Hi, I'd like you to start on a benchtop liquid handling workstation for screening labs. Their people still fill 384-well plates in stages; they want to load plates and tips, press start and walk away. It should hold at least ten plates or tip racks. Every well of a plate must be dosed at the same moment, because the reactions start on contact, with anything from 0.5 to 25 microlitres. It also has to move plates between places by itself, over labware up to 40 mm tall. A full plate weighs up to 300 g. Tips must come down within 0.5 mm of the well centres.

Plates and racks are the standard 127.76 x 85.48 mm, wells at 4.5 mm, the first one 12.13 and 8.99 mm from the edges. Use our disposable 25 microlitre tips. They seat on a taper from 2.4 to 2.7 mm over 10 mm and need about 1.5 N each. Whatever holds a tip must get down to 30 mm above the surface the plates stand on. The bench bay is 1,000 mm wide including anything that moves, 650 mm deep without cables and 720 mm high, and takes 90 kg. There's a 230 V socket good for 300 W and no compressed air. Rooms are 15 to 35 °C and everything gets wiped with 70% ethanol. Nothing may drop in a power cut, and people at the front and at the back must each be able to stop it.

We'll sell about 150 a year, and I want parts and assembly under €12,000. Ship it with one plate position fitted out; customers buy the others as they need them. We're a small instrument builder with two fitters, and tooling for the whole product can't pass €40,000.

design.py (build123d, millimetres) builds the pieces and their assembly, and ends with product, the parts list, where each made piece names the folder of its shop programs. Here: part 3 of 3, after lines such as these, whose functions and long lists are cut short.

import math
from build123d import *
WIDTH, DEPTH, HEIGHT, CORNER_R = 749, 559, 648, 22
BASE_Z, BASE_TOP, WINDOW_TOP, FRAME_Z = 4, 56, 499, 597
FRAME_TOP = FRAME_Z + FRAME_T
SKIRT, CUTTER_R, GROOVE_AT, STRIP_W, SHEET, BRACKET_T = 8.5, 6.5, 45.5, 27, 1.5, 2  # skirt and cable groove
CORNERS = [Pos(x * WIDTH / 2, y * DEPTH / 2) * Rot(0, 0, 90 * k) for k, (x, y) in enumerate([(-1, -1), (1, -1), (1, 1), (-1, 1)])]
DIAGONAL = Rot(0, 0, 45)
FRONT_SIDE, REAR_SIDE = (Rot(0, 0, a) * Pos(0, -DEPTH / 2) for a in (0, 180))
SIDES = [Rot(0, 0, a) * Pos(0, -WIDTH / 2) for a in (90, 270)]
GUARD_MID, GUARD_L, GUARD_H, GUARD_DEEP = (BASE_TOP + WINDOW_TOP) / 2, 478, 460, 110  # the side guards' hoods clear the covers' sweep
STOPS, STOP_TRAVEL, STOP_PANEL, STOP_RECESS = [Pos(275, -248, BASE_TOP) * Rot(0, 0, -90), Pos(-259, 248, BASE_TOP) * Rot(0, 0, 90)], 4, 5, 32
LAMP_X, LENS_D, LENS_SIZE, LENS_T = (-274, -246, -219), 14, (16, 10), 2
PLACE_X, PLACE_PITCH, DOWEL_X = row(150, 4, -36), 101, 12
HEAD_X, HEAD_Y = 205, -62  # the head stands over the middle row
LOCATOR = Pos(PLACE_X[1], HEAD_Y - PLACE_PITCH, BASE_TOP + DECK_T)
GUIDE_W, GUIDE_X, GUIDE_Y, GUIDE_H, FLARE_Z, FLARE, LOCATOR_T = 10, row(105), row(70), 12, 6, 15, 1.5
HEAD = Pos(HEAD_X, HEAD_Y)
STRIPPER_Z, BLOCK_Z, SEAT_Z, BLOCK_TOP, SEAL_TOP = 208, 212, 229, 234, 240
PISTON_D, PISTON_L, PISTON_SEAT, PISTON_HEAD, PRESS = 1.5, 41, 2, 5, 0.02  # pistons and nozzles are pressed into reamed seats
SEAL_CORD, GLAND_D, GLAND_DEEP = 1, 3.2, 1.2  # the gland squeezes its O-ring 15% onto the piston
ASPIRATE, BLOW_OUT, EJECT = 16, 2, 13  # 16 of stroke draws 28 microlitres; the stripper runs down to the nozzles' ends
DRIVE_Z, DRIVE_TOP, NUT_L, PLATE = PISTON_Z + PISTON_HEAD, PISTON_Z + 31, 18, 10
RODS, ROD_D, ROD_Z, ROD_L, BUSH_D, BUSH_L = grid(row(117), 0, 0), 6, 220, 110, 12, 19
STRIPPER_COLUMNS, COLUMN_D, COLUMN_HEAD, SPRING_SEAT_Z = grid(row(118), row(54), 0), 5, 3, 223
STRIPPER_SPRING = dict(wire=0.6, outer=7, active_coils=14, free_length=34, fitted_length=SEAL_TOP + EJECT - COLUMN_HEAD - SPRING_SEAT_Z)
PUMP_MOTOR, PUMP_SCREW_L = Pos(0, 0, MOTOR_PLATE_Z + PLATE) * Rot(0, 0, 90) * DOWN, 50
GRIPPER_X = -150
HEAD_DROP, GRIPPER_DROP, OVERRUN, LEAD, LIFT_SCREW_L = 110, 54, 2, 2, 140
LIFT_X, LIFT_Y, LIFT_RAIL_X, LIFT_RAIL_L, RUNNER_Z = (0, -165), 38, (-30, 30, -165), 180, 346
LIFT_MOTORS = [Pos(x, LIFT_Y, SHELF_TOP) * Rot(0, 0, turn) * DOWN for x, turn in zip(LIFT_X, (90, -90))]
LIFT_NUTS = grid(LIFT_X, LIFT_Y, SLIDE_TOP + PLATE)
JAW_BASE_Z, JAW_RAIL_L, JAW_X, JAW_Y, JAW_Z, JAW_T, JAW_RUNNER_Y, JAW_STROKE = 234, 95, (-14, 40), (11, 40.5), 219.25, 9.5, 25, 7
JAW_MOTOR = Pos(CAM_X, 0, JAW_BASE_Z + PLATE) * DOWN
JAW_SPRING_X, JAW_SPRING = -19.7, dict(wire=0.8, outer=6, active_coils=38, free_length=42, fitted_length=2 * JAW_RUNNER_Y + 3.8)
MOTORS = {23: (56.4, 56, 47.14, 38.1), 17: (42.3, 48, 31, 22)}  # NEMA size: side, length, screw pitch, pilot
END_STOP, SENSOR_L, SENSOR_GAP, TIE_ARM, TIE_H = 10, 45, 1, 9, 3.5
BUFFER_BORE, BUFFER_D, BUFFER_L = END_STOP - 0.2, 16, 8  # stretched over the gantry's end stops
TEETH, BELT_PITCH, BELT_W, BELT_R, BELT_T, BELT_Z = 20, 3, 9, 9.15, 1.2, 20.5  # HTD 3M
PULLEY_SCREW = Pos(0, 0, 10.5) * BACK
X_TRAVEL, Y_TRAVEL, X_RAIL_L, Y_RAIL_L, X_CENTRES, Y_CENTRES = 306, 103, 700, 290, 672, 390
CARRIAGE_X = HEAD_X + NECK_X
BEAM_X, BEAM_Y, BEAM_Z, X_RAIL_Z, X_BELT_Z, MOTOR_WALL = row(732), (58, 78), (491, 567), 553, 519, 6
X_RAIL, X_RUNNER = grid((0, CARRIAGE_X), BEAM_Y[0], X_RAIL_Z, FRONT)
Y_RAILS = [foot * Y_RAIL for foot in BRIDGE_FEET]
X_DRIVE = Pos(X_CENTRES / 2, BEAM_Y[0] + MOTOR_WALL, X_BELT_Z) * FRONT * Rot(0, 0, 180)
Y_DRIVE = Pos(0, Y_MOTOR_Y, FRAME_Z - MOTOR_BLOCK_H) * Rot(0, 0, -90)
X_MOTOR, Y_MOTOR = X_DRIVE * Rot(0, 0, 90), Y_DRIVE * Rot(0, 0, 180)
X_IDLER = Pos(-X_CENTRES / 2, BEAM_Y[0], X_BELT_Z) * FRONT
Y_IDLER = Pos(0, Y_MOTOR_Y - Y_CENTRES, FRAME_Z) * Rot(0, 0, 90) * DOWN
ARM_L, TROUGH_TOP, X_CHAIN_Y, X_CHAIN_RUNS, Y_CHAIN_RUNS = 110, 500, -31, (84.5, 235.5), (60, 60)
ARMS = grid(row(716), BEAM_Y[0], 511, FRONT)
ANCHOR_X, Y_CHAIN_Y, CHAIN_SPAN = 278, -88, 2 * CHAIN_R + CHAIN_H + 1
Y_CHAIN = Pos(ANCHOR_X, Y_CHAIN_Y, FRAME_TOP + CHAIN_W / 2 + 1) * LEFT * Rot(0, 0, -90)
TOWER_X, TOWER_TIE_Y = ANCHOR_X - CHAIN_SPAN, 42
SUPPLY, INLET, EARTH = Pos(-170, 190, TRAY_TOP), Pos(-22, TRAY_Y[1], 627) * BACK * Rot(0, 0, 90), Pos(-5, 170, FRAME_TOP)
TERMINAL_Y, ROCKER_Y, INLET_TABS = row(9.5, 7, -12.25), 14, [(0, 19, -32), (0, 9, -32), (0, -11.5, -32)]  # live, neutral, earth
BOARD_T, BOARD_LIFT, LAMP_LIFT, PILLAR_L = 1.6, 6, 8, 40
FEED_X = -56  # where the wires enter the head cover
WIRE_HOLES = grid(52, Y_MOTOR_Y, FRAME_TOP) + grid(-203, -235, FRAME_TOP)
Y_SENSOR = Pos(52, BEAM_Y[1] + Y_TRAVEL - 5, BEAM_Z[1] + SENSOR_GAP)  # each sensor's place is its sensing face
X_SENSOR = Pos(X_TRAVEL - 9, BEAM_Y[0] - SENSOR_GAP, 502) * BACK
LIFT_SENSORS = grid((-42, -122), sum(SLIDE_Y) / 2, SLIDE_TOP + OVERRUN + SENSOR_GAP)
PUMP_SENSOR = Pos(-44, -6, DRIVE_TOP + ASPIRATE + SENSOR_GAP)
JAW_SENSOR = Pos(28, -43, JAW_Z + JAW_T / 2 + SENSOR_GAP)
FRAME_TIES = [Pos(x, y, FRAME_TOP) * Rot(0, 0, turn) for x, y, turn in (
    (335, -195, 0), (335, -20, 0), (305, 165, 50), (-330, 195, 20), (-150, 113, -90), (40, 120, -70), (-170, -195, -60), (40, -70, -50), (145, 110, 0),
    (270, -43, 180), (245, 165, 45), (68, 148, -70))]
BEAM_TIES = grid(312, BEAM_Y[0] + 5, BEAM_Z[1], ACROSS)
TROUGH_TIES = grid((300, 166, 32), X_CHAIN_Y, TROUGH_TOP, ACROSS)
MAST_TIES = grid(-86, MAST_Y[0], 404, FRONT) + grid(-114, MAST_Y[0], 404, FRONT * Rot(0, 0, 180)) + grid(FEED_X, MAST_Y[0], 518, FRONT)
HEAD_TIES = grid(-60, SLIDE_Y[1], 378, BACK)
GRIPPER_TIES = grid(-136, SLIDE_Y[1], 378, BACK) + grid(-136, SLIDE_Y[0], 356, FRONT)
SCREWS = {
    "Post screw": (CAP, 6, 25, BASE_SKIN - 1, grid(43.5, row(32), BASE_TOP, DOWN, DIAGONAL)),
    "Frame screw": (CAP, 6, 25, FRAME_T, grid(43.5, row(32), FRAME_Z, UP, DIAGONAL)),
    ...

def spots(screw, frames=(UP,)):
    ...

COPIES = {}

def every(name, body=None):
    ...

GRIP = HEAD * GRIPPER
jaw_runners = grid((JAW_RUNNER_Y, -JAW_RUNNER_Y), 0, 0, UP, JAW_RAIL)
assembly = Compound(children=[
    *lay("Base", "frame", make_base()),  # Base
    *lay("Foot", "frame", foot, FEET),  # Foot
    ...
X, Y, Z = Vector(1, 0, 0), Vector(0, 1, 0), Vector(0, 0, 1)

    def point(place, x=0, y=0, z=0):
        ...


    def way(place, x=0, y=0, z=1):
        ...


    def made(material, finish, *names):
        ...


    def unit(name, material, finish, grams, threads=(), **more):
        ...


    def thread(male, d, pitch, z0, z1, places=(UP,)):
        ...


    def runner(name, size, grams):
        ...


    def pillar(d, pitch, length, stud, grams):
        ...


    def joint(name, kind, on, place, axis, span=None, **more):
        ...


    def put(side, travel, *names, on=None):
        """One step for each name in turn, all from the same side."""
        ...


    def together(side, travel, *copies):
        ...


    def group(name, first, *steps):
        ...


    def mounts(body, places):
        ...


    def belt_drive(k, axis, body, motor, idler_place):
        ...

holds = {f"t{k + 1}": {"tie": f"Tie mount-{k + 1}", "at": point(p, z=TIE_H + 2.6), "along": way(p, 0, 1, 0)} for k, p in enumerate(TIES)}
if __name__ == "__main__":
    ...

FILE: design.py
    holds["tower"] = {"tie": "Chain tower-1", "at": [TOWER_X + 4, TOWER_TIE_Y, Y_CHAIN.position.Z], "along": Y}
    holds["tow"] = {"tie": "Tow bracket-1", "at": [CARRIAGE_X + 12, X_CHAIN_Y, TROUGH_TOP + CHAIN_SPAN - 4], "along": X}
    holds["pillar"] = {"tie": "Trough pillar-2", "at": point(ARMS[1], 0, 7, 61), "along": Y}

    def end(copy, by, place, x=0, y=0, z=0, out=(0, 0, 1), across=(1, 0, 0), **more):
        return {"on": copy, "by": by, "at": point(place, x, y, z), "out": way(place, *out), "row": way(place, *across), **more}

    def socket(board, k):
        return {"board": f"{board} board-1", "ref": f"J{k}", "keyed": "printed sleeve and lead length"}

    def terminals(*numbers):
        return end("Power supply-1", "ferrule", SUPPLY, 77.5, TERMINAL_Y[numbers[len(numbers) // 2]], 14, (1, 0, 0), (0, 1, 0),
                   pins={str(k + 1): point(SUPPLY, 77.5, TERMINAL_Y[n], 14) for k, n in enumerate(numbers)})

    def straight(start, stop, *wires, first=1):
        return [[net, f"{start}.{first + k}", f"{stop}.{k + 1}", size, amps] for k, (net, size, amps) in enumerate(wires)]

    def harness(name, after, ends, runs, wires):
        used = [stop for run in runs for stop in (run["via"] if isinstance(run, dict) else run)]
        return {"name": name, "after": after, "ends": ends, "holds": {key: hold for key, hold in holds.items() if key in used}, "runs": runs, "wires": wires}

    def sleeved(*via):
        return {"via": list(via), "cover": "braid"}

    def drive(name, after, net, plug, motor, place, sensor, sensor_place, runs, ends={}, wires=[], size=23):
        """The four wires of a motor and the three of its home sensor."""
        side, length, *_ = MOTORS[size]
        coils = [(f"{net}_{coil}", f"AWG24 flex {colour}", 1.6) for coil, colour in (("B2", "blue"), ("B1", "red"), ("A1", "black"), ("A2", "green"))]
        leads = [(lead, f"AWG26 flex {colour}", 0.01) for lead, colour in (("+24V", "brown"), (f"{net}_SENSOR", "black"), ("GND", "blue"))]
        return harness(name, after, {"plug": plug, "motor": end(motor, "JST PH 4", place, 0, -side / 2, 6 - length, (0, -1, 0)),
                                     "sensor": end(sensor, "lead", sensor_place, z=SENSOR_L, pitch=1.1), **ends},
                       runs, straight("plug", "motor", *coils) + straight("plug", "sensor", *leads, first=5) + wires)

    def stop_leads(name, k, corner, plug, nets, rise, *onward):
        groove = [point(corner * DIAGONAL, GROOVE_AT, 0, z) for z in (BASE_TOP - 7, BASE_TOP + 10, FRAME_Z / 2, FRAME_Z - 10, FRAME_TOP + 8)]
        switch = end(f"Stop switch-{k + 1}", "solder", STOPS[k], y=1.4, z=-25, out=(0, 1, 0), pitch=8)
        return harness(name, "Main board-1", {"switch": switch, "plug": socket("Main", plug)}, [sleeved("switch", 42, f"t{23 + k}", rise, *groove, *onward, "plug")],
                       straight("plug", "switch", *[(net, "AWG22 orange", 0.02) for net in nets]))

    def on_head(x, y, z):
        return point(HEAD, x, y, z)

    mains_ends = {"inlet": end("Inlet-1", "spade 4.8", INLET, *INLET_TABS[1], (0, 0, -1), pins={str(k + 1): point(INLET, *INLET_TABS[k]) for k in (0, 1)}),
                  "pe": end("Inlet-1", "spade 4.8", INLET, *INLET_TABS[2], (0, 0, -1)), "supply": terminals(6, 5), "case": terminals(4),
                  "stud": end("Earth stud-1", "ring M4", EARTH, z=BRACKET_T, out=(0, 1, 0), across=(0, 0, 1))}
    harnesses = [
        harness("Mains", "Tray screw-1", mains_ends, [["inlet", 65, "supply"], ["pe", 60, "stud"], ["stud", 100, "case"]],
                straight("inlet", "supply", ("L", "0.75 mm2 brown", 1), ("N", "0.75 mm2 blue", 1))
                + [["PE", start, stop, "0.75 mm2 green-yellow"] for start, stop in (("pe.1", "stud.1"), ("stud.1", "case.1"))]),
        harness("24 V", "Main board-1", {"supply": terminals(1, 2), "plug": socket("Main", 1)}, [["supply", 162, "t12", 85, "plug"]],
                straight("plug", "supply", ("IN", "AWG18 flex red", 5), ("GND", "AWG18 flex black", 5))),
        stop_leads("Front stop", 0, CORNERS[1], 6, ("+24V", "STOP_LINK"), 675, "t1", 180, "t2", 195, "t3", 120),
        stop_leads("Rear stop", 1, CORNERS[3], 7, ("STOP_LINK", "COIL"), 690, "t4", 230, [-285, 115, 612], "t5", 195, "t6", 120),
        harness("Lamps", "@fascia", {"plug": socket("Main", 5), "lamps": {**socket("Lamp", 1), "fitted_in_place": True}},
                [sleeved("plug", 110, "t9", 220, "t8", 250, "t7", 125, point(WIRE_HOLES[1], z=8), point(WIRE_HOLES[1], z=-20), "lamps")],
                straight("plug", "lamps", *[(net, f"AWG26 {colour}", 0.03) for net, colour in (("+5V", "red"), ("READY", "green"), ("FAULT", "yellow"), ("GND", "black"))])),
        drive("Y drive", "Main board-1", "Y", socket("Main", 2), "Belt motor-1", Y_MOTOR, "Sensor-1", Y_SENSOR,
              [sleeved("plug", 215, point(WIRE_HOLES[0], z=10), point(WIRE_HOLES[0], z=-70), "motor"), ["plug", 95, "sensor"]]),
        drive("Gantry", "Main board-1", "X", socket("Main", 3), "Belt motor-2", X_MOTOR, "Sensor-2", X_SENSOR,
              [["plug", 115, "t11"], ["feed", 85, "t11"], sleeved("t11", 216, "t10"), {"via": ["t10", 388, "tower"], "chain": True, "in": "Y drag chain-1"},
               sleeved("tower", 160, [TOWER_X + 5, 68, 605], [TOWER_X + 12, 64, 578], "t13"),
               sleeved("t13", 185, [330, 88, 570], [305, 151, 555], [285, 133, 522], "motor"), sleeved("t13", 170, [335, 88, 570], [320, 133, 555], [297, 128, 505], "sensor"),
               sleeved("t13", 126, [358, 46, 565], "pillar", 75, "t14", 136, "t15", 136, "t16"), {"via": ["t16", 472, "tow"], "chain": True, "in": "X drag chain-1"},
               {**sleeved("tow", 85, [CARRIAGE_X + 22, -15, 555], "t19"), "dressed": True}, sleeved("t19", 125, on_head(FEED_X, 60, 480), "head")],
              {"feed": socket("Main", 4), "head": socket("Head", 1)},
              straight("feed", "head", ("VM", "AWG22 flex red", 2.5), ("GND", "AWG22 flex black", 2.5), ("+24V", "AWG26 flex orange", 0.1),
                       ("BUS_A", "AWG26 flex white", 0.05), ("BUS_B", "AWG26 flex grey", 0.05))),
        drive("Head lift", "Head board-1", "Z", socket("Head", 5), "Lift motor-1", HEAD * LIFT_MOTORS[0], "Sensor-3", HEAD * LIFT_SENSORS[0],
              [["plug", 115, on_head(-40, 0, 475), "motor"], ["plug", 140, on_head(-40, 0, 470), "sensor"]]),
        drive("Gripper lift", "Head board-1", "G", socket("Head", 2), "Lift motor-2", HEAD * LIFT_MOTORS[1], "Sensor-4", HEAD * LIFT_SENSORS[1],
              [["plug", 75, on_head(-122, 8, 474), "motor"], ["plug", 85, on_head(-126, 8, 464), "sensor"]]),
        drive("Pump", "Head board-1", "P", socket("Head", 4), "Pump motor-1", HEAD * PUMP_MOTOR, "Sensor-5", HEAD * PUMP_SENSOR,
              [sleeved("plug", 165, on_head(-55, 5, 460), on_head(-86, 66, 442), "t17", 205, on_head(-72, 64, 298), "t20"),
               ["t20", 110, on_head(-60, 52, 402), on_head(-55, 10, 385), "motor"], ["t20", 120, on_head(-60, 52, 402), on_head(-52, 15, 372), "sensor"]]),
        drive("Jaws", "Head board-1", "J", socket("Head", 3), "Jaw motor-1", GRIP * JAW_MOTOR, "Sensor-6", GRIP * JAW_SENSOR,
              [sleeved("plug", 120, on_head(-114, 66, 442), "t18", 140, on_head(-127, 64, 328), "t21", 84, on_head(-136, 52, 402), on_head(-136, 41, 380), "t22"),
               ["t22", 85, on_head(-122, 40, 301), "motor"], ["t22", 135, on_head(-125, -20, 311), "sensor"]], size=17),
    ]

    WHITE, BLACK, ALLOY = "#e4e6e4 paint", "#23232b paint", "aluminium 6061-T6"
    BELT_MOTOR, JAW_STEPPER = "NEMA stepper motor 23, 56 x 56, D shaft 6.35, 1.2 N m, 2 A, with socket", "stepper motor NEMA 17 with socket, 48 long, D shaft 5, 0.55 N m"
    LIFT_MOTOR, PUMP_STEPPER = (f"lead screw stepper motor 23 x 56, Tr10 x 2, {n} long, 2 A, 800 N" for n in (LIFT_SCREW_L, PUMP_SCREW_L))
    STOP, IDLER = "emergency stop button 22 mm, 29 mm head, short body, twist release, 1 NC", "toothed idler pulley HTD 3M, 20 teeth, on ball bearings, bore 5"
    MAINS = "IEC appliance inlet with switch and fuse, C14, 10 A, snap-in, 2 mm, fuse link T 4 A"
    BELT_RATIO, LEAD_RATIO = TEETH * BELT_PITCH / 360, -LEAD / 360
    TORQUE, TIP_LOAD = {23: 700, 17: 340}, 600  # N mm of each motor size, running at 1.6 A; N to press on 384 tips
    X_RANGE, Y_RANGE = [-X_TRAVEL - CARRIAGE_X, X_TRAVEL - CARRIAGE_X], [-Y_TRAVEL, Y_TRAVEL]
    HEAD_RANGE, GRIPPER_RANGE, PUMP_RANGE = [-HEAD_DROP, OVERRUN], [-GRIPPER_DROP, OVERRUN], [-BLOW_OUT - EJECT, ASPIRATE]
    y_motor_steps, y_idler_steps = belt_drive(1, "Y", "frame", Y_DRIVE, Y_IDLER)
    x_motor_steps, x_idler_steps = belt_drive(2, "X", "bridge", X_DRIVE, X_IDLER)
    product = {
        "name": "Benchtop liquid handling workstation",
        "yearly": 150,
        "pieces": {
            **made("aluminium A356", WHITE, "Base"),
            **made("aluminium 6063-T6", WHITE, "Post"),
            **made("steel DC01", WHITE, "Post strip", "Front fascia", "Rear fascia", "Side fascia", "Rear guard"),
            **made("steel DC01", "zinc steel", "Supply tray", "Chain trough", "Chain tower", "Chain anchor", "Tow bracket"),
            **made("ABS V0", WHITE, "Top cap", "Side guard"),
            **made("PC", "#4f9a3c plastic", "Inlay"),
            **made("PC", "black plastic", "Bezel"),
            "Power lens": {"folder": "round_lens", "material": "PC", "finish": "#a8f020 plastic"},
            "Ready lens": {"folder": "oblong_lens", "material": "PC", "finish": "#a8f020 plastic"},
            "Fault lens": {"folder": "oblong_lens", "material": "PC", "finish": "#a08088 plastic"},
            **made(ALLOY, "#4a4846 anodised aluminium", "Deck"),
            **made(ALLOY, "#23232b anodised aluminium", "Mast", "Shelf", "Head slide", "Gripper slide", "Stripper"),
            **made(ALLOY, "aluminium", "Top frame", "Beam", "Bridge foot", "Motor block", "Idler spacer", "Belt clamp", "Belt grip", "Nut bracket",
                   "Pump block", "Seal plate", "Piston plate", "Drive plate", "Motor plate", "Jaw base", "Jaw"),
            **made("steel DC01", BLACK, "Locator"),
            **made("stainless steel 304", "stainless steel", "Piston", "Stripper spring", "Finger"),
            **made("stainless steel 316", "stainless steel", "Nozzle"),
            **made("stainless steel 303", "stainless steel", "Stripper column"),
            **made("spring steel", "steel", "Jaw spring"),
            **made("bronze CuSn12", "bronze", "Cam"),
            **made("silicone", "grey rubber", "Finger pad"),
            **made("cast polyurethane", BLACK, "Head cover", "Head housing", "Gripper housing", "Side panel"),
            **made("FR4", "green plastic", "Main board", "Head board", "Lamp board"),
            "Corner spring": {"folder": "corner_spring", "material": "stainless spring steel 301", "finish": "stainless steel", "flexible": True},
            **{name: {"bought": f"{standard}{d}x{length}"} for name, (standard, d, length, *_) in SCREWS.items()},
            "Thumb screw": unit("thumb screw M3 x 8, head 13", "steel", "black plastic", 2, thread(True, 3, 0.5, 0, -8)),
            **{name: {"bought": size} for name, size in {
                "Dowel": "ISO2338 3x6", "Leaf washer": "ISO7089 M2", "Lamp standoff": "STANDOFF M3x8", "Earth stud": "STUD M4x12", "Earth nut": "ISO10511 M4", "Pulley screw": "ISO4026 M3x4",
                "Cam screw": "ISO4026 M3x8", "Spring nut": "ISO4032 M3", "Idler washer": "ISO7089 M5", "End stop washer": "ISO7089 M5",
                "Idler nut": "ISO7040 M5", "Sensor nut": "ISO4035 M8x1"}.items()},
            "Piston seal": {"bought": f"ORING {PISTON_D}x{SEAL_CORD}", "material": "rubber FKM"},
            "Foot": unit("levelling foot M10 x 25, flat base 30", "stainless steel", "steel", 38, thread(True, 10, 1.5, BASE_Z, 29)),
            "Plug": unit("push-in hole plug 12 mm, flat head 16", "rubber", "black rubber", 1),
            "Stop switch": unit(STOP, "pa6", "black plastic", 25, thread(True, 22, 1, 0, -14)),
            "Stop button": unit(STOP, "pa6", "#a82430 plastic", 9),
            "Stop nut": unit("ring nut M22 x 1", "pa6", "black plastic", 3, thread(False, 22, 1, 0, 6)),
            "Stop collar": unit("yellow legend collar 22 x 46", "pa6", "#d8b028 plastic", 4),
            "Power supply": unit("enclosed power supply 24 V 150 W, 6.5 A, 159 x 97 x 30", "aluminium", "aluminium", 480, thread(False, 3, 0.5, 0, -4, spots("Supply screw"))),
            "Inlet": unit(MAINS, "pa6", "black plastic", 27),
            "Rocker": unit(MAINS, "pc", "red plastic", 1.5),
            "Cap pillar": pillar(3, 0.5, PILLAR_L, 6, 8),
            "Board pillar": pillar(3, 0.5, BOARD_LIFT, 6, 1.3),
            "Trough pillar": pillar(5, 0.8, ARM_L, MOTOR_WALL - 0.5, 47),  # its stud is cut back to clear the motor
            "X rail": unit(f"profile rail 20, {X_RAIL_L} long", "bearing steel", "ground steel", 1510),
            "Y rail": unit(f"profile rail 20, {Y_RAIL_L} long", "bearing steel", "ground steel", 620),
            "Lift rail": unit(f"profile rail miniature 15, {LIFT_RAIL_L} long", "bearing steel", "ground steel", 180),
            "Jaw rail": unit(f"profile rail miniature 9, {JAW_RAIL_L} long", "bearing steel", "ground steel", 36),
            "Gantry runner": runner("profile rail ball carriage 20, standard, medium preload, 17.8 kN", 20, 300),
            "Lift runner": runner("profile rail ball carriage miniature 15, long, 6.37 kN", 15, 92),
            "Jaw runner": runner("profile rail ball carriage miniature 9, standard, 1.86 kN", 9, 16),
            "End stop": unit("aluminium round spacer M5 x 10, plain, outside 10", "aluminium", "aluminium", 1.5),
            "Buffer": unit(f"polyurethane buffer sleeve {BUFFER_D} x {BUFFER_L}, bore {END_STOP}, 90 Shore A", "rubber PU", "black rubber", 1.2),
            "Belt motor": unit(BELT_MOTOR, "laminated steel", "black paint", 694),
            "Belt motor shaft": unit(BELT_MOTOR, "stainless steel 303", "ground steel", 6),
            "Lift motor": unit(LIFT_MOTOR, "laminated steel", "black paint", 694),
            "Lift lead screw": unit(LIFT_MOTOR, "stainless steel 304", "rolled steel", 75, thread(True, 10, LEAD, 3, LIFT_SCREW_L)),
            "Pump motor": unit(PUMP_STEPPER, "laminated steel", "black paint", 694),
            "Pump lead screw": unit(PUMP_STEPPER, "stainless steel 304", "rolled steel", 30, thread(True, 10, LEAD, 3, PUMP_SCREW_L)),
            "Lead nut": unit("flanged lead screw nut Tr10 x 2", "bronze", "bronze", 24, thread(False, 10, LEAD, 0, NUT_L)),
            "Jaw motor": unit(JAW_STEPPER, "laminated steel", "black paint", 366, thread(False, 3, 0.5, 0, -4.5, spots("Jaw motor screw"))),
            "Jaw motor shaft": unit(JAW_STEPPER, "stainless steel 303", "ground steel", 4),
            "Pulley": unit("timing pulley HTD 3M, 20 teeth, 9 mm belt, bore 6.35", "aluminium 6061", "aluminium", 11, thread(False, 3, 0.5, 3.2, 7, [PULLEY_SCREW])),
            "Idler": unit(IDLER, "aluminium 6061", "aluminium", 8),
            "Idler hub": unit(IDLER, "bearing steel", "ground steel", 4),
            **{f"{axis} belt": unit(f"timing belt HTD 3M, 9 wide, {2 * centres + TEETH * BELT_PITCH} long", "rubber", "black rubber", centres // 20, flexible=True)
               for axis, centres in (("X", X_CENTRES), ("Y", Y_CENTRES))},
            "X drag chain": unit("drag chain 10 x 15 inside, R 28, travel 610", "pa6 glass filled", "black plastic", 85),
            "Y drag chain": unit("drag chain 10 x 15 inside, R 28, travel 210", "pa6 glass filled", "black plastic", 45),
            "Guide rod": unit(f"hardened ground shaft {ROD_D} h6 x {ROD_L}", "hardened shaft steel", "ground steel", 24),
            "Ball bush": unit("linear ball bush 6 x 12 x 19, standard, 206 N", "bearing steel", "ground steel", 8),
            "Sensor": unit("inductive sensor M8, flush, 2 mm on all metals, NPN 24 V, with leads", "brass, nickel plated", "nickel", 12, thread(True, 8, 1, 0, SENSOR_L)),
            "Tie mount": unit("screw-on cable tie mount M3", "pa6", "white plastic", 0.4),
        },
        "bodies": {body: [copy for name in COPIES for copy in every(name, body)] for body in dict.fromkeys(sum(COPIES.values(), []))},
        "joins": [
            *[[f"{name}-1", "Front fascia-1", "glue"] for name in ("Inlay", "Bezel", "Power lens", "Ready lens", "Fault lens")],  # acrylic transfer tape
            *[[copy, host, "press"] for name, host in (("Plug", "Base-1"), ("Dowel", "Deck-1"), ("Guide rod", "Pump block-1")) for copy in every(name)],
            *[[copy, host, "press"] for name, host in (("Nozzle", "Pump block-1"), ("Piston", "Piston plate-1")) for copy in every(name)],
            *[[copy, "Pump block-1", "press"] for copy in every("Piston seal")],  # each ring is 0.3 larger than its gland's bore, and the seal plate covers it
            *[[copy, host, "press"] for name, host in (("Lamp standoff", "Front fascia-1"), ("Earth stud", "Supply tray-1")) for copy in every(name)],  # clinched
            *[[copy, host, "press"] for copy, host in zip(every("Buffer"), every("End stop"))],
            *[[copy, "Drive plate-1", "glue"] for copy in every("Ball bush")],  # retaining compound
            ["Finger pad-1", "Finger-1", "glue"], ["Finger pad-2", "Finger-2", "glue"], ["Inlet-1", "Supply tray-1", "snap"],
        ],
        "joints": [
            joint("bridge", "slide", "frame", Y_RAILS[0], Y, Y_RANGE),
            joint("y motor", "hinge", "frame", Y_DRIVE, Z, [v / BELT_RATIO for v in Y_RANGE]),
            joint("y idler", "hinge", "frame", Y_IDLER, Z),
            joint("mast", "slide", "bridge", X_RUNNER, X, X_RANGE),
            joint("x motor", "hinge", "bridge", X_DRIVE, -Y, [v / BELT_RATIO for v in X_RANGE]),
            joint("x idler", "hinge", "bridge", X_IDLER, -Y),
            joint("head", "slide", "mast", HEAD * LIFT_NUTS[0], Z, HEAD_RANGE),
            joint("head motor", "hinge", "mast", HEAD * LIFT_MOTORS[0], Z, sorted(v / LEAD_RATIO for v in HEAD_RANGE)),
            joint("gripper", "slide", "mast", HEAD * LIFT_NUTS[1], Z, GRIPPER_RANGE),
            joint("gripper motor", "hinge", "mast", HEAD * LIFT_MOTORS[1], Z, sorted(v / LEAD_RATIO for v in GRIPPER_RANGE)),
            joint("pistons", "slide", "head", HEAD * Pos(0, 0, DRIVE_TOP), Z, PUMP_RANGE),
            joint("pump motor", "hinge", "head", HEAD * PUMP_MOTOR, Z, sorted(v / LEAD_RATIO for v in PUMP_RANGE)),
            joint("stripper", "slide", "head", HEAD * Pos(0, 0, BLOCK_Z), Z, [-EJECT, 0]),
            joint("cam", "hinge", "gripper", GRIP * JAW_MOTOR, Z),
            joint("rear jaw", "slide", "gripper", GRIP * jaw_runners[0], Y, [0, JAW_STROKE]),
            joint("front jaw", "slide", "gripper", GRIP * jaw_runners[1], -Y, [0, JAW_STROKE]),
            joint("front button", "slide", "frame", STOPS[0], -Z, [0, STOP_TRAVEL], holds_by=["Stop button-1", "Stop switch-1"]),
            joint("rear button", "slide", "frame", STOPS[1], -Z, [0, STOP_TRAVEL], holds_by=["Stop button-2", "Stop switch-2"]),
            joint("rocker", "hinge", "frame", INLET * Pos(0, ROCKER_Y, 2), way(INLET, 0, 1, 0), [0, 18], holds_by=["Rocker-1", "Inlet-1"]),
        ],
        "stops": [{"joint": name, "at": at, "between": pair} for name, at, *pair in (
            ("bridge", Y_RANGE[0], "Gantry runner-1", "Buffer-1"), ("bridge", Y_RANGE[1], "Gantry runner-1", "Buffer-2"),
            ("mast", X_RANGE[0], "Gantry runner-3", "Buffer-5"), ("mast", X_RANGE[1], "Gantry runner-3", "Buffer-6"),
            ("head", -HEAD_DROP, "Lift runner-2", "End stop-7"), ("head", OVERRUN, "Lead nut-1", "Shelf-1"),
            ("gripper", -GRIPPER_DROP, "Lift runner-3", "End stop-8"), ("gripper", OVERRUN, "Lead nut-3", "Shelf-1"),
            ("pistons", PUMP_RANGE[0], "Piston plate-1", "Seal plate-1"), ("pistons", ASPIRATE, "Lead nut-2", "Motor plate-1"),
            ("stripper", 0, "Stripper-1", "Pump block-1"))],
        "bends": [[copy, f"Gantry runner-{k // 2 + 1}"] for k, copy in enumerate(every("Buffer", "frame"))],
        "couples": [
            {"follows": "bridge", "drive": "y motor", "ratio": BELT_RATIO, "between": ["Belt clamp-1", "Pulley-1"], "belt": "Y belt-1"},
            {"follows": "y idler", "drive": "y motor", "between": ["Idler-1", "Pulley-1"], "belt": "Y belt-1"},
            {"follows": "mast", "drive": "x motor", "ratio": BELT_RATIO, "between": ["Belt clamp-2", "Pulley-2"], "belt": "X belt-1"},
            {"follows": "x idler", "drive": "x motor", "between": ["Idler-2", "Pulley-2"], "belt": "X belt-1"},
            {"follows": "head", "drive": "head motor", "ratio": LEAD_RATIO, "between": ["Lead nut-1", "Lift lead screw-1"]},
            {"follows": "gripper", "drive": "gripper motor", "ratio": LEAD_RATIO, "between": ["Lead nut-3", "Lift lead screw-2"]},
            {"follows": "pistons", "drive": "pump motor", "ratio": LEAD_RATIO, "between": ["Lead nut-2", "Pump lead screw-1"]},
        ],
        "followers": [
            {"joint": "stripper", "between": ["Stripper column-1", "Piston plate-1"], "toward": 1},
            {"joint": "rear jaw", "between": ["Jaw-1", "Cam-1"], "toward": -1},
            {"joint": "front jaw", "between": ["Jaw-2", "Cam-1"], "toward": -1},
        ],
        "springs": [
            *[{"copy": copy, "from": ["head", point(HEAD * p, z=SPRING_SEAT_Z)], "to": ["stripper", point(HEAD * p, z=SPRING_SEAT_Z + STRIPPER_SPRING["fitted_length"])]}
              for copy, p in zip(every("Stripper spring"), STRIPPER_COLUMNS)],
            {"copy": "Jaw spring-1", "from": ["rear jaw", point(GRIP, JAW_SPRING_X, JAW_SPRING["fitted_length"] / 2, JAW_Z)],
             "to": ["front jaw", point(GRIP, JAW_SPRING_X, -JAW_SPRING["fitted_length"] / 2, JAW_Z)]},
        ],
        "harnesses": harnesses,
        "order": [
            {"put": ["Base-1"]}, *put(-Z, 30, "Foot"), *put(Z, 12, "Plug", "Stop collar"),
            *together(Z, 45, "Stop switch-1", "Stop button-1"), *together(Z, 45, "Stop switch-2", "Stop button-2"), *put(-Z, 50, "Stop nut"),
            *together(-Z, 60, *every("Tie mount")[-2:]), *put(-Z, 60, "Short mount screw"),
            *put(Z, 60, "Post"), *put(-Z, 75, "Post screw"),
            *group("pistons", "Piston plate-1", put(Z, 50, "Piston")),
            *group("piston drive", "Drive plate-1", put(Z, 50, "Ball bush", "Lead nut", "Nut screw", on="pistons")),
            *group("head", "Pump block-1", put(Z, 50, "Guide rod", "Nozzle"), put(Z, 5, "Piston seal"), put(Z, 100, "Seal plate"),
                   put(Z, 45, "Seal plate screw", "Stripper spring", "Stripper column"), put(-Z, 20, "Stripper", "Stripper screw"),
                   put(Z, 120, "@pistons", "@piston drive", "Piston plate screw"),  # the seals centre the pistons before their plate is screwed tight
                   put(Z, 35, "Motor plate", "Sensor", "Sensor nut", on="head"),
                   put(Y, 20, "Head slide", "Block screw", "Motor plate screw"), mounts("head", HEAD_TIES)),
            *group("gripper", "Jaw base-1", put(-Z, 15, "Jaw rail", "Jaw rail screw"), put(Y, 45, "Jaw runner-1"), put(-Y, 45, "Jaw runner-2"),
                   together(Z, 30, "Jaw motor-1", "Jaw motor shaft-1"), put(-Z, 20, "Jaw motor screw", "Cam"), put(-Y, 12, "Cam screw"),
                   put(-Z, 20, "Jaw", "Jaw runner screw"), put(-X, 20, "Spring nut", "Jaw spring", "Spring screw"),
                   put(Y, 10, "Finger", "Finger screw", on="rear jaw"), put(-Y, 10, "Finger", "Finger screw", on="front jaw"),
                   put(-Y, 5, "Finger pad-1"), put(Y, 5, "Finger pad-2"), put(Z, 35, "Sensor", "Sensor nut", on="gripper"),
                   put(Y, 20, "Gripper slide", "Jaw base screw"), mounts("gripper", GRIPPER_TIES)),
            *group("mast", "Mast-1", put(-Y, 20, "Lift rail", "Lift rail screw"), put(Z, 70, "Lift runner"), put(-Y, 18, "End stop", "End stop washer", "End stop screw", on="mast"), mounts("mast", MAST_TIES),
                   put(Y, 35, "Belt clamp", "Clamp screw", on="mast"), put(-Y, 15, "@gripper", "Lift runner screw", on="gripper"),
                   put(-Y, 25, "@head", "Lift runner screw", on="head"), together(Z, 60, "Pump motor-1", "Pump lead screw-1"), put(Z, 60, "Motor screw", on="head"),
                   put(Z, 25, "Nut bracket", "Nut bracket screw"), put(Z, 20, "Lead nut", "Nut screw", on="head"), put(Z, 20, "Lead nut", "Nut screw", on="gripper"),
                   put(-Y, 20, "Shelf"), put(Y, 30, "Shelf screw"), put(Z, 45, "Sensor", "Sensor nut", on="mast"),
                   together(Z, 145, "Lift motor-1", "Lift lead screw-1"), together(Z, 145, "Lift motor-2", "Lift lead screw-2"),
                   put(Z, 60, "Motor screw", "Board pillar", "Head board", "Board screw", on="mast")),

            *group("bridge", "Beam-1", put(Y, 10, "Bridge foot"), put(-Y, 35, "Beam screw", "X rail", "X rail screw"), put(X, 240, "Gantry runner-3"),
                   put(-Y, 18, "End stop", "Buffer", "End stop washer", "End stop screw", on="bridge"), x_motor_steps, x_idler_steps, put(Z, 35, "Belt clamp", "Clamp screw", on="bridge"),
                   put(-Y, 35, "@mast", "X runner screw"), put(-X, 60, "Belt grip-2"), put(-Z, 25, "Belt screw", on="mast"),
                   put(-Y, 15, "Trough pillar", "Chain trough", "Trough screw"), put(Z, 30, "X drag chain", "Chain screw", on="bridge"),
                   mounts("bridge", BEAM_TIES + TROUGH_TIES), put(-Y, 12, "Tow bracket", "Tow bracket screw"), put(Z, 35, "Chain tower", "Tower screw")),
            *group("y drive", "Motor block-1", y_motor_steps),
            *group("gantry", "Top frame-1", put(-Z, 25, "Y rail", "Y rail screw"), put(-Y, 190, "Gantry runner", on="bridge"), put(-Z, 18, "End stop", "Buffer", "End stop washer", "End stop screw", on="frame"),
                   put(-Z, 20, "@y drive"), put(Z, 20, "Motor block screw"), put(-Z, 80, "@bridge", "Y runner screw"), put(Y, 30, "Sensor", "Sensor nut", on="bridge"),
                   y_idler_steps, [{"put": ["Belt grip-1"], "path": [-45 * Y, -28 * Z, -400 * X]}], put(X, 25, "Belt screw", on="bridge"),
                   put(Z, 45, "Sensor", "Sensor nut", "Chain anchor", "Anchor screw", "Y drag chain", on="frame"), put(-X, 8, "Chain screw", on="frame"), mounts("frame", FRAME_TIES)),
            *put(Z, 500, "@gantry"), *put(Z, 30, "Frame screw"),
            *group("supply", "Supply tray-1", put(-Z, 15, "Earth stud"), put(Z, 15, "Power supply"), put(-Z, 8, "Supply screw"), together(Y, 40, "Inlet-1", "Rocker-1")),
            *put(Z, 20, "@supply", "Tray screw", "Earth nut", "Board pillar", "Main board", on="frame"), *together(Z, 10, *every("Board screw", "frame")[2:]),
            *[{"put": copies, "path": [way(c * DIAGONAL, 50, 0, 0), math.copysign(100, c.position.X) * X]}
              for k, c in enumerate(CORNERS) for copies in ([f"Post strip-{k + 1}"], every("Strip screw")[6 * k:6 * k + 6])],
            {"put": ["Deck-1"], "path": [45 * Z, 40 * X, -420 * Y]}, *put(Z, 45, "Deck screw", "Dowel"),
            *group("locator", "Locator-1", put(Z, 15, "Corner spring", "Leaf washer", "Leaf screw")), *put(Z, 20, "@locator", "Locator screw"),
            *put(-Y, 120, "Head housing", "Housing screw", "Thumb screw"), *put(-Y, 360, "Head cover", "Gripper housing"),
            *together(X, 90, *every("Cover screw")[:2]), *together(-Z, 30, *every("Shell screw")[:2]), *put(-X, 90, "Shell screw-3", "Side panel", "Panel screw"),
            {"put": ["Cover screw-3"], "path": [9 * Z, 180 * X]}, {"put": ["Shell screw-4"], "path": [9 * Z, -500 * X]},
            *group("fascia", "Front fascia-1", put(-Y, 12, "Lamp standoff", "Inlay", "Bezel", "Power lens", "Ready lens", "Fault lens"),
                   put(Y, 12, "Lamp board"), together(Y, 10, *every("Board screw")[:2])),
            *put(-Y, 30, "@fascia"), *put(Y, 30, "Rear fascia"), *put(X, 30, "Side fascia-1"), *put(-X, 30, "Side fascia-2"),
            *[{"put": every("Fascia screw")[3 * k:3 * k + 3], "path": [-15 * Z, way(side, 0, 4 if k < 2 else 20, 0), -100 * Z]}
              for k, side in enumerate([FRONT_SIDE, REAR_SIDE, *SIDES])],
            *put(X, 40, "Side guard-1"), *together(X, 40, *every("Side guard screw")[:6]),
            *put(-X, 40, "Side guard-2"), *together(-X, 40, *every("Side guard screw")[6:]),
            {"put": ["Rear guard-1"], "path": [45 * Z, 120 * Y]}, *put(Y, 40, "Rear guard screw"),  # lowered over the stop button
            *put(Z, 60, "Cap pillar", "Top cap", "Cap screw"),
        ],
        "show": [
            {"light": True, "seconds": 0.3},
            {"move": {"x motor": (PLACE_X[1] - HEAD_X) / BELT_RATIO, "y motor": -PLACE_PITCH / BELT_RATIO}, "seconds": 1.3},
            {"move": {"head motor": -105 / LEAD_RATIO}, "seconds": 0.8},
            {"move": {"pump motor": 14 / LEAD_RATIO}, "seconds": 0.5},
            {"move": {"pump motor": PUMP_RANGE[0] / LEAD_RATIO}, "seconds": 0.5},
            {"move": {"head motor": 0, "pump motor": 0}, "seconds": 0.6},
            {"move": {"x motor": (PLACE_X[1] - HEAD_X - GRIPPER_X) / BELT_RATIO, "cam": 90}, "seconds": 0.7},
            {"move": {"gripper motor": -52 / LEAD_RATIO}, "seconds": 0.6},
            {"move": {"cam": 20}, "seconds": 0.3},
            {"move": {"gripper motor": 0}, "seconds": 0.6},
        ],
        "spec": {
            "size": [WIDTH + 2 * GUARD_DEEP, DEPTH + LENS_T + SHEET + 2.2, HEIGHT], "grams": 82000, "volts": 230, "watts": 150,  # over lenses, guards and screw heads
            "mates": [["Locator-1", "SBS nest"], ["Pump block-1", "pitch 4.5"]],
            "wetted": ["Nozzle-1", "Piston-1", "Piston seal-1"], "meets": ["water", "ethanol"], "range_c": [15, 35],  # wetted only by vapour or a mishap
            "work": [{"drive": drive, "by": "motor", "out": out, "travel": span[1] - span[0], "newtons": newtons, "rated": rated} for drive, out, span, newtons, rated in (
                ("x motor", "mast", X_RANGE, 40, TORQUE[23]), ("y motor", "bridge", Y_RANGE, 50, TORQUE[23]), ("head motor", "head", HEAD_RANGE, TIP_LOAD, TORQUE[23]),
                ("gripper motor", "gripper", GRIPPER_RANGE, 30, TORQUE[23]), ("pump motor", "pistons", PUMP_RANGE, 510, TORQUE[23]), ("cam", "front jaw", (0, JAW_STROKE), 15, TORQUE[17]))],
            "loads": [{"on": "Locator-1", "newtons": TIP_LOAD, "way": [0, 0, -1], "at": point(LOCATOR, z=LOCATOR_T)},
                      {"on": "Pump block-1", "newtons": TIP_LOAD, "way": [0, 0, 1], "at": point(HEAD, z=BLOCK_Z)}],  # pressing on a rack of tips
            "acts": [
                {"act": "switch on", "joint": "rocker", "from": 0, "to": 18, "grip": "Rocker-1", "at": point(INLET, 7, ROCKER_Y, 6), "hold": "Base-1",
                 "by": ["bought switch's toggle spring"], "curve": [[0, 0], [7, 4], [10, 0], [17, -1], [18, 4]], "source": "worked"},
                {"act": "plate in nest", "mate": "SBS plate", "from": 0, "to": 12, "at": point(LOCATOR, z=GUIDE_H), "hold": "Locator-1",
                 "by": ["Corner spring-1"], "curve": [[0, 0], [5, 0], [6.5, 3.5], [7, 2], [12, 2]], "source": "worked"},
                {"act": "plate out of nest", "mate": "SBS plate", "from": 12, "to": 0, "at": point(LOCATOR, z=GUIDE_H), "hold": "Locator-1",
                 "by": ["Corner spring-1"], "curve": [[12, 3], [7, 2.7], [5, 0.7], [0, 0.7]], "source": "worked"},
                *[{"act": act, "joint": "front button", "from": curve[0][0], "to": curve[-1][0], "grip": "Stop button-1", "at": point(STOPS[0], z=37), "hold": "Base-1",
                   "by": ["bought switch's latch and return spring"], "curve": curve, "source": "worked"} for act, curve in (
                    ("push emergency stop", [[0, 4], [2.5, 20], [3, 8], [STOP_TRAVEL, 12]]), ("release emergency stop", [[STOP_TRAVEL, 7], [3.5, 0], [0, -4]]))],
            ],
        },
    }
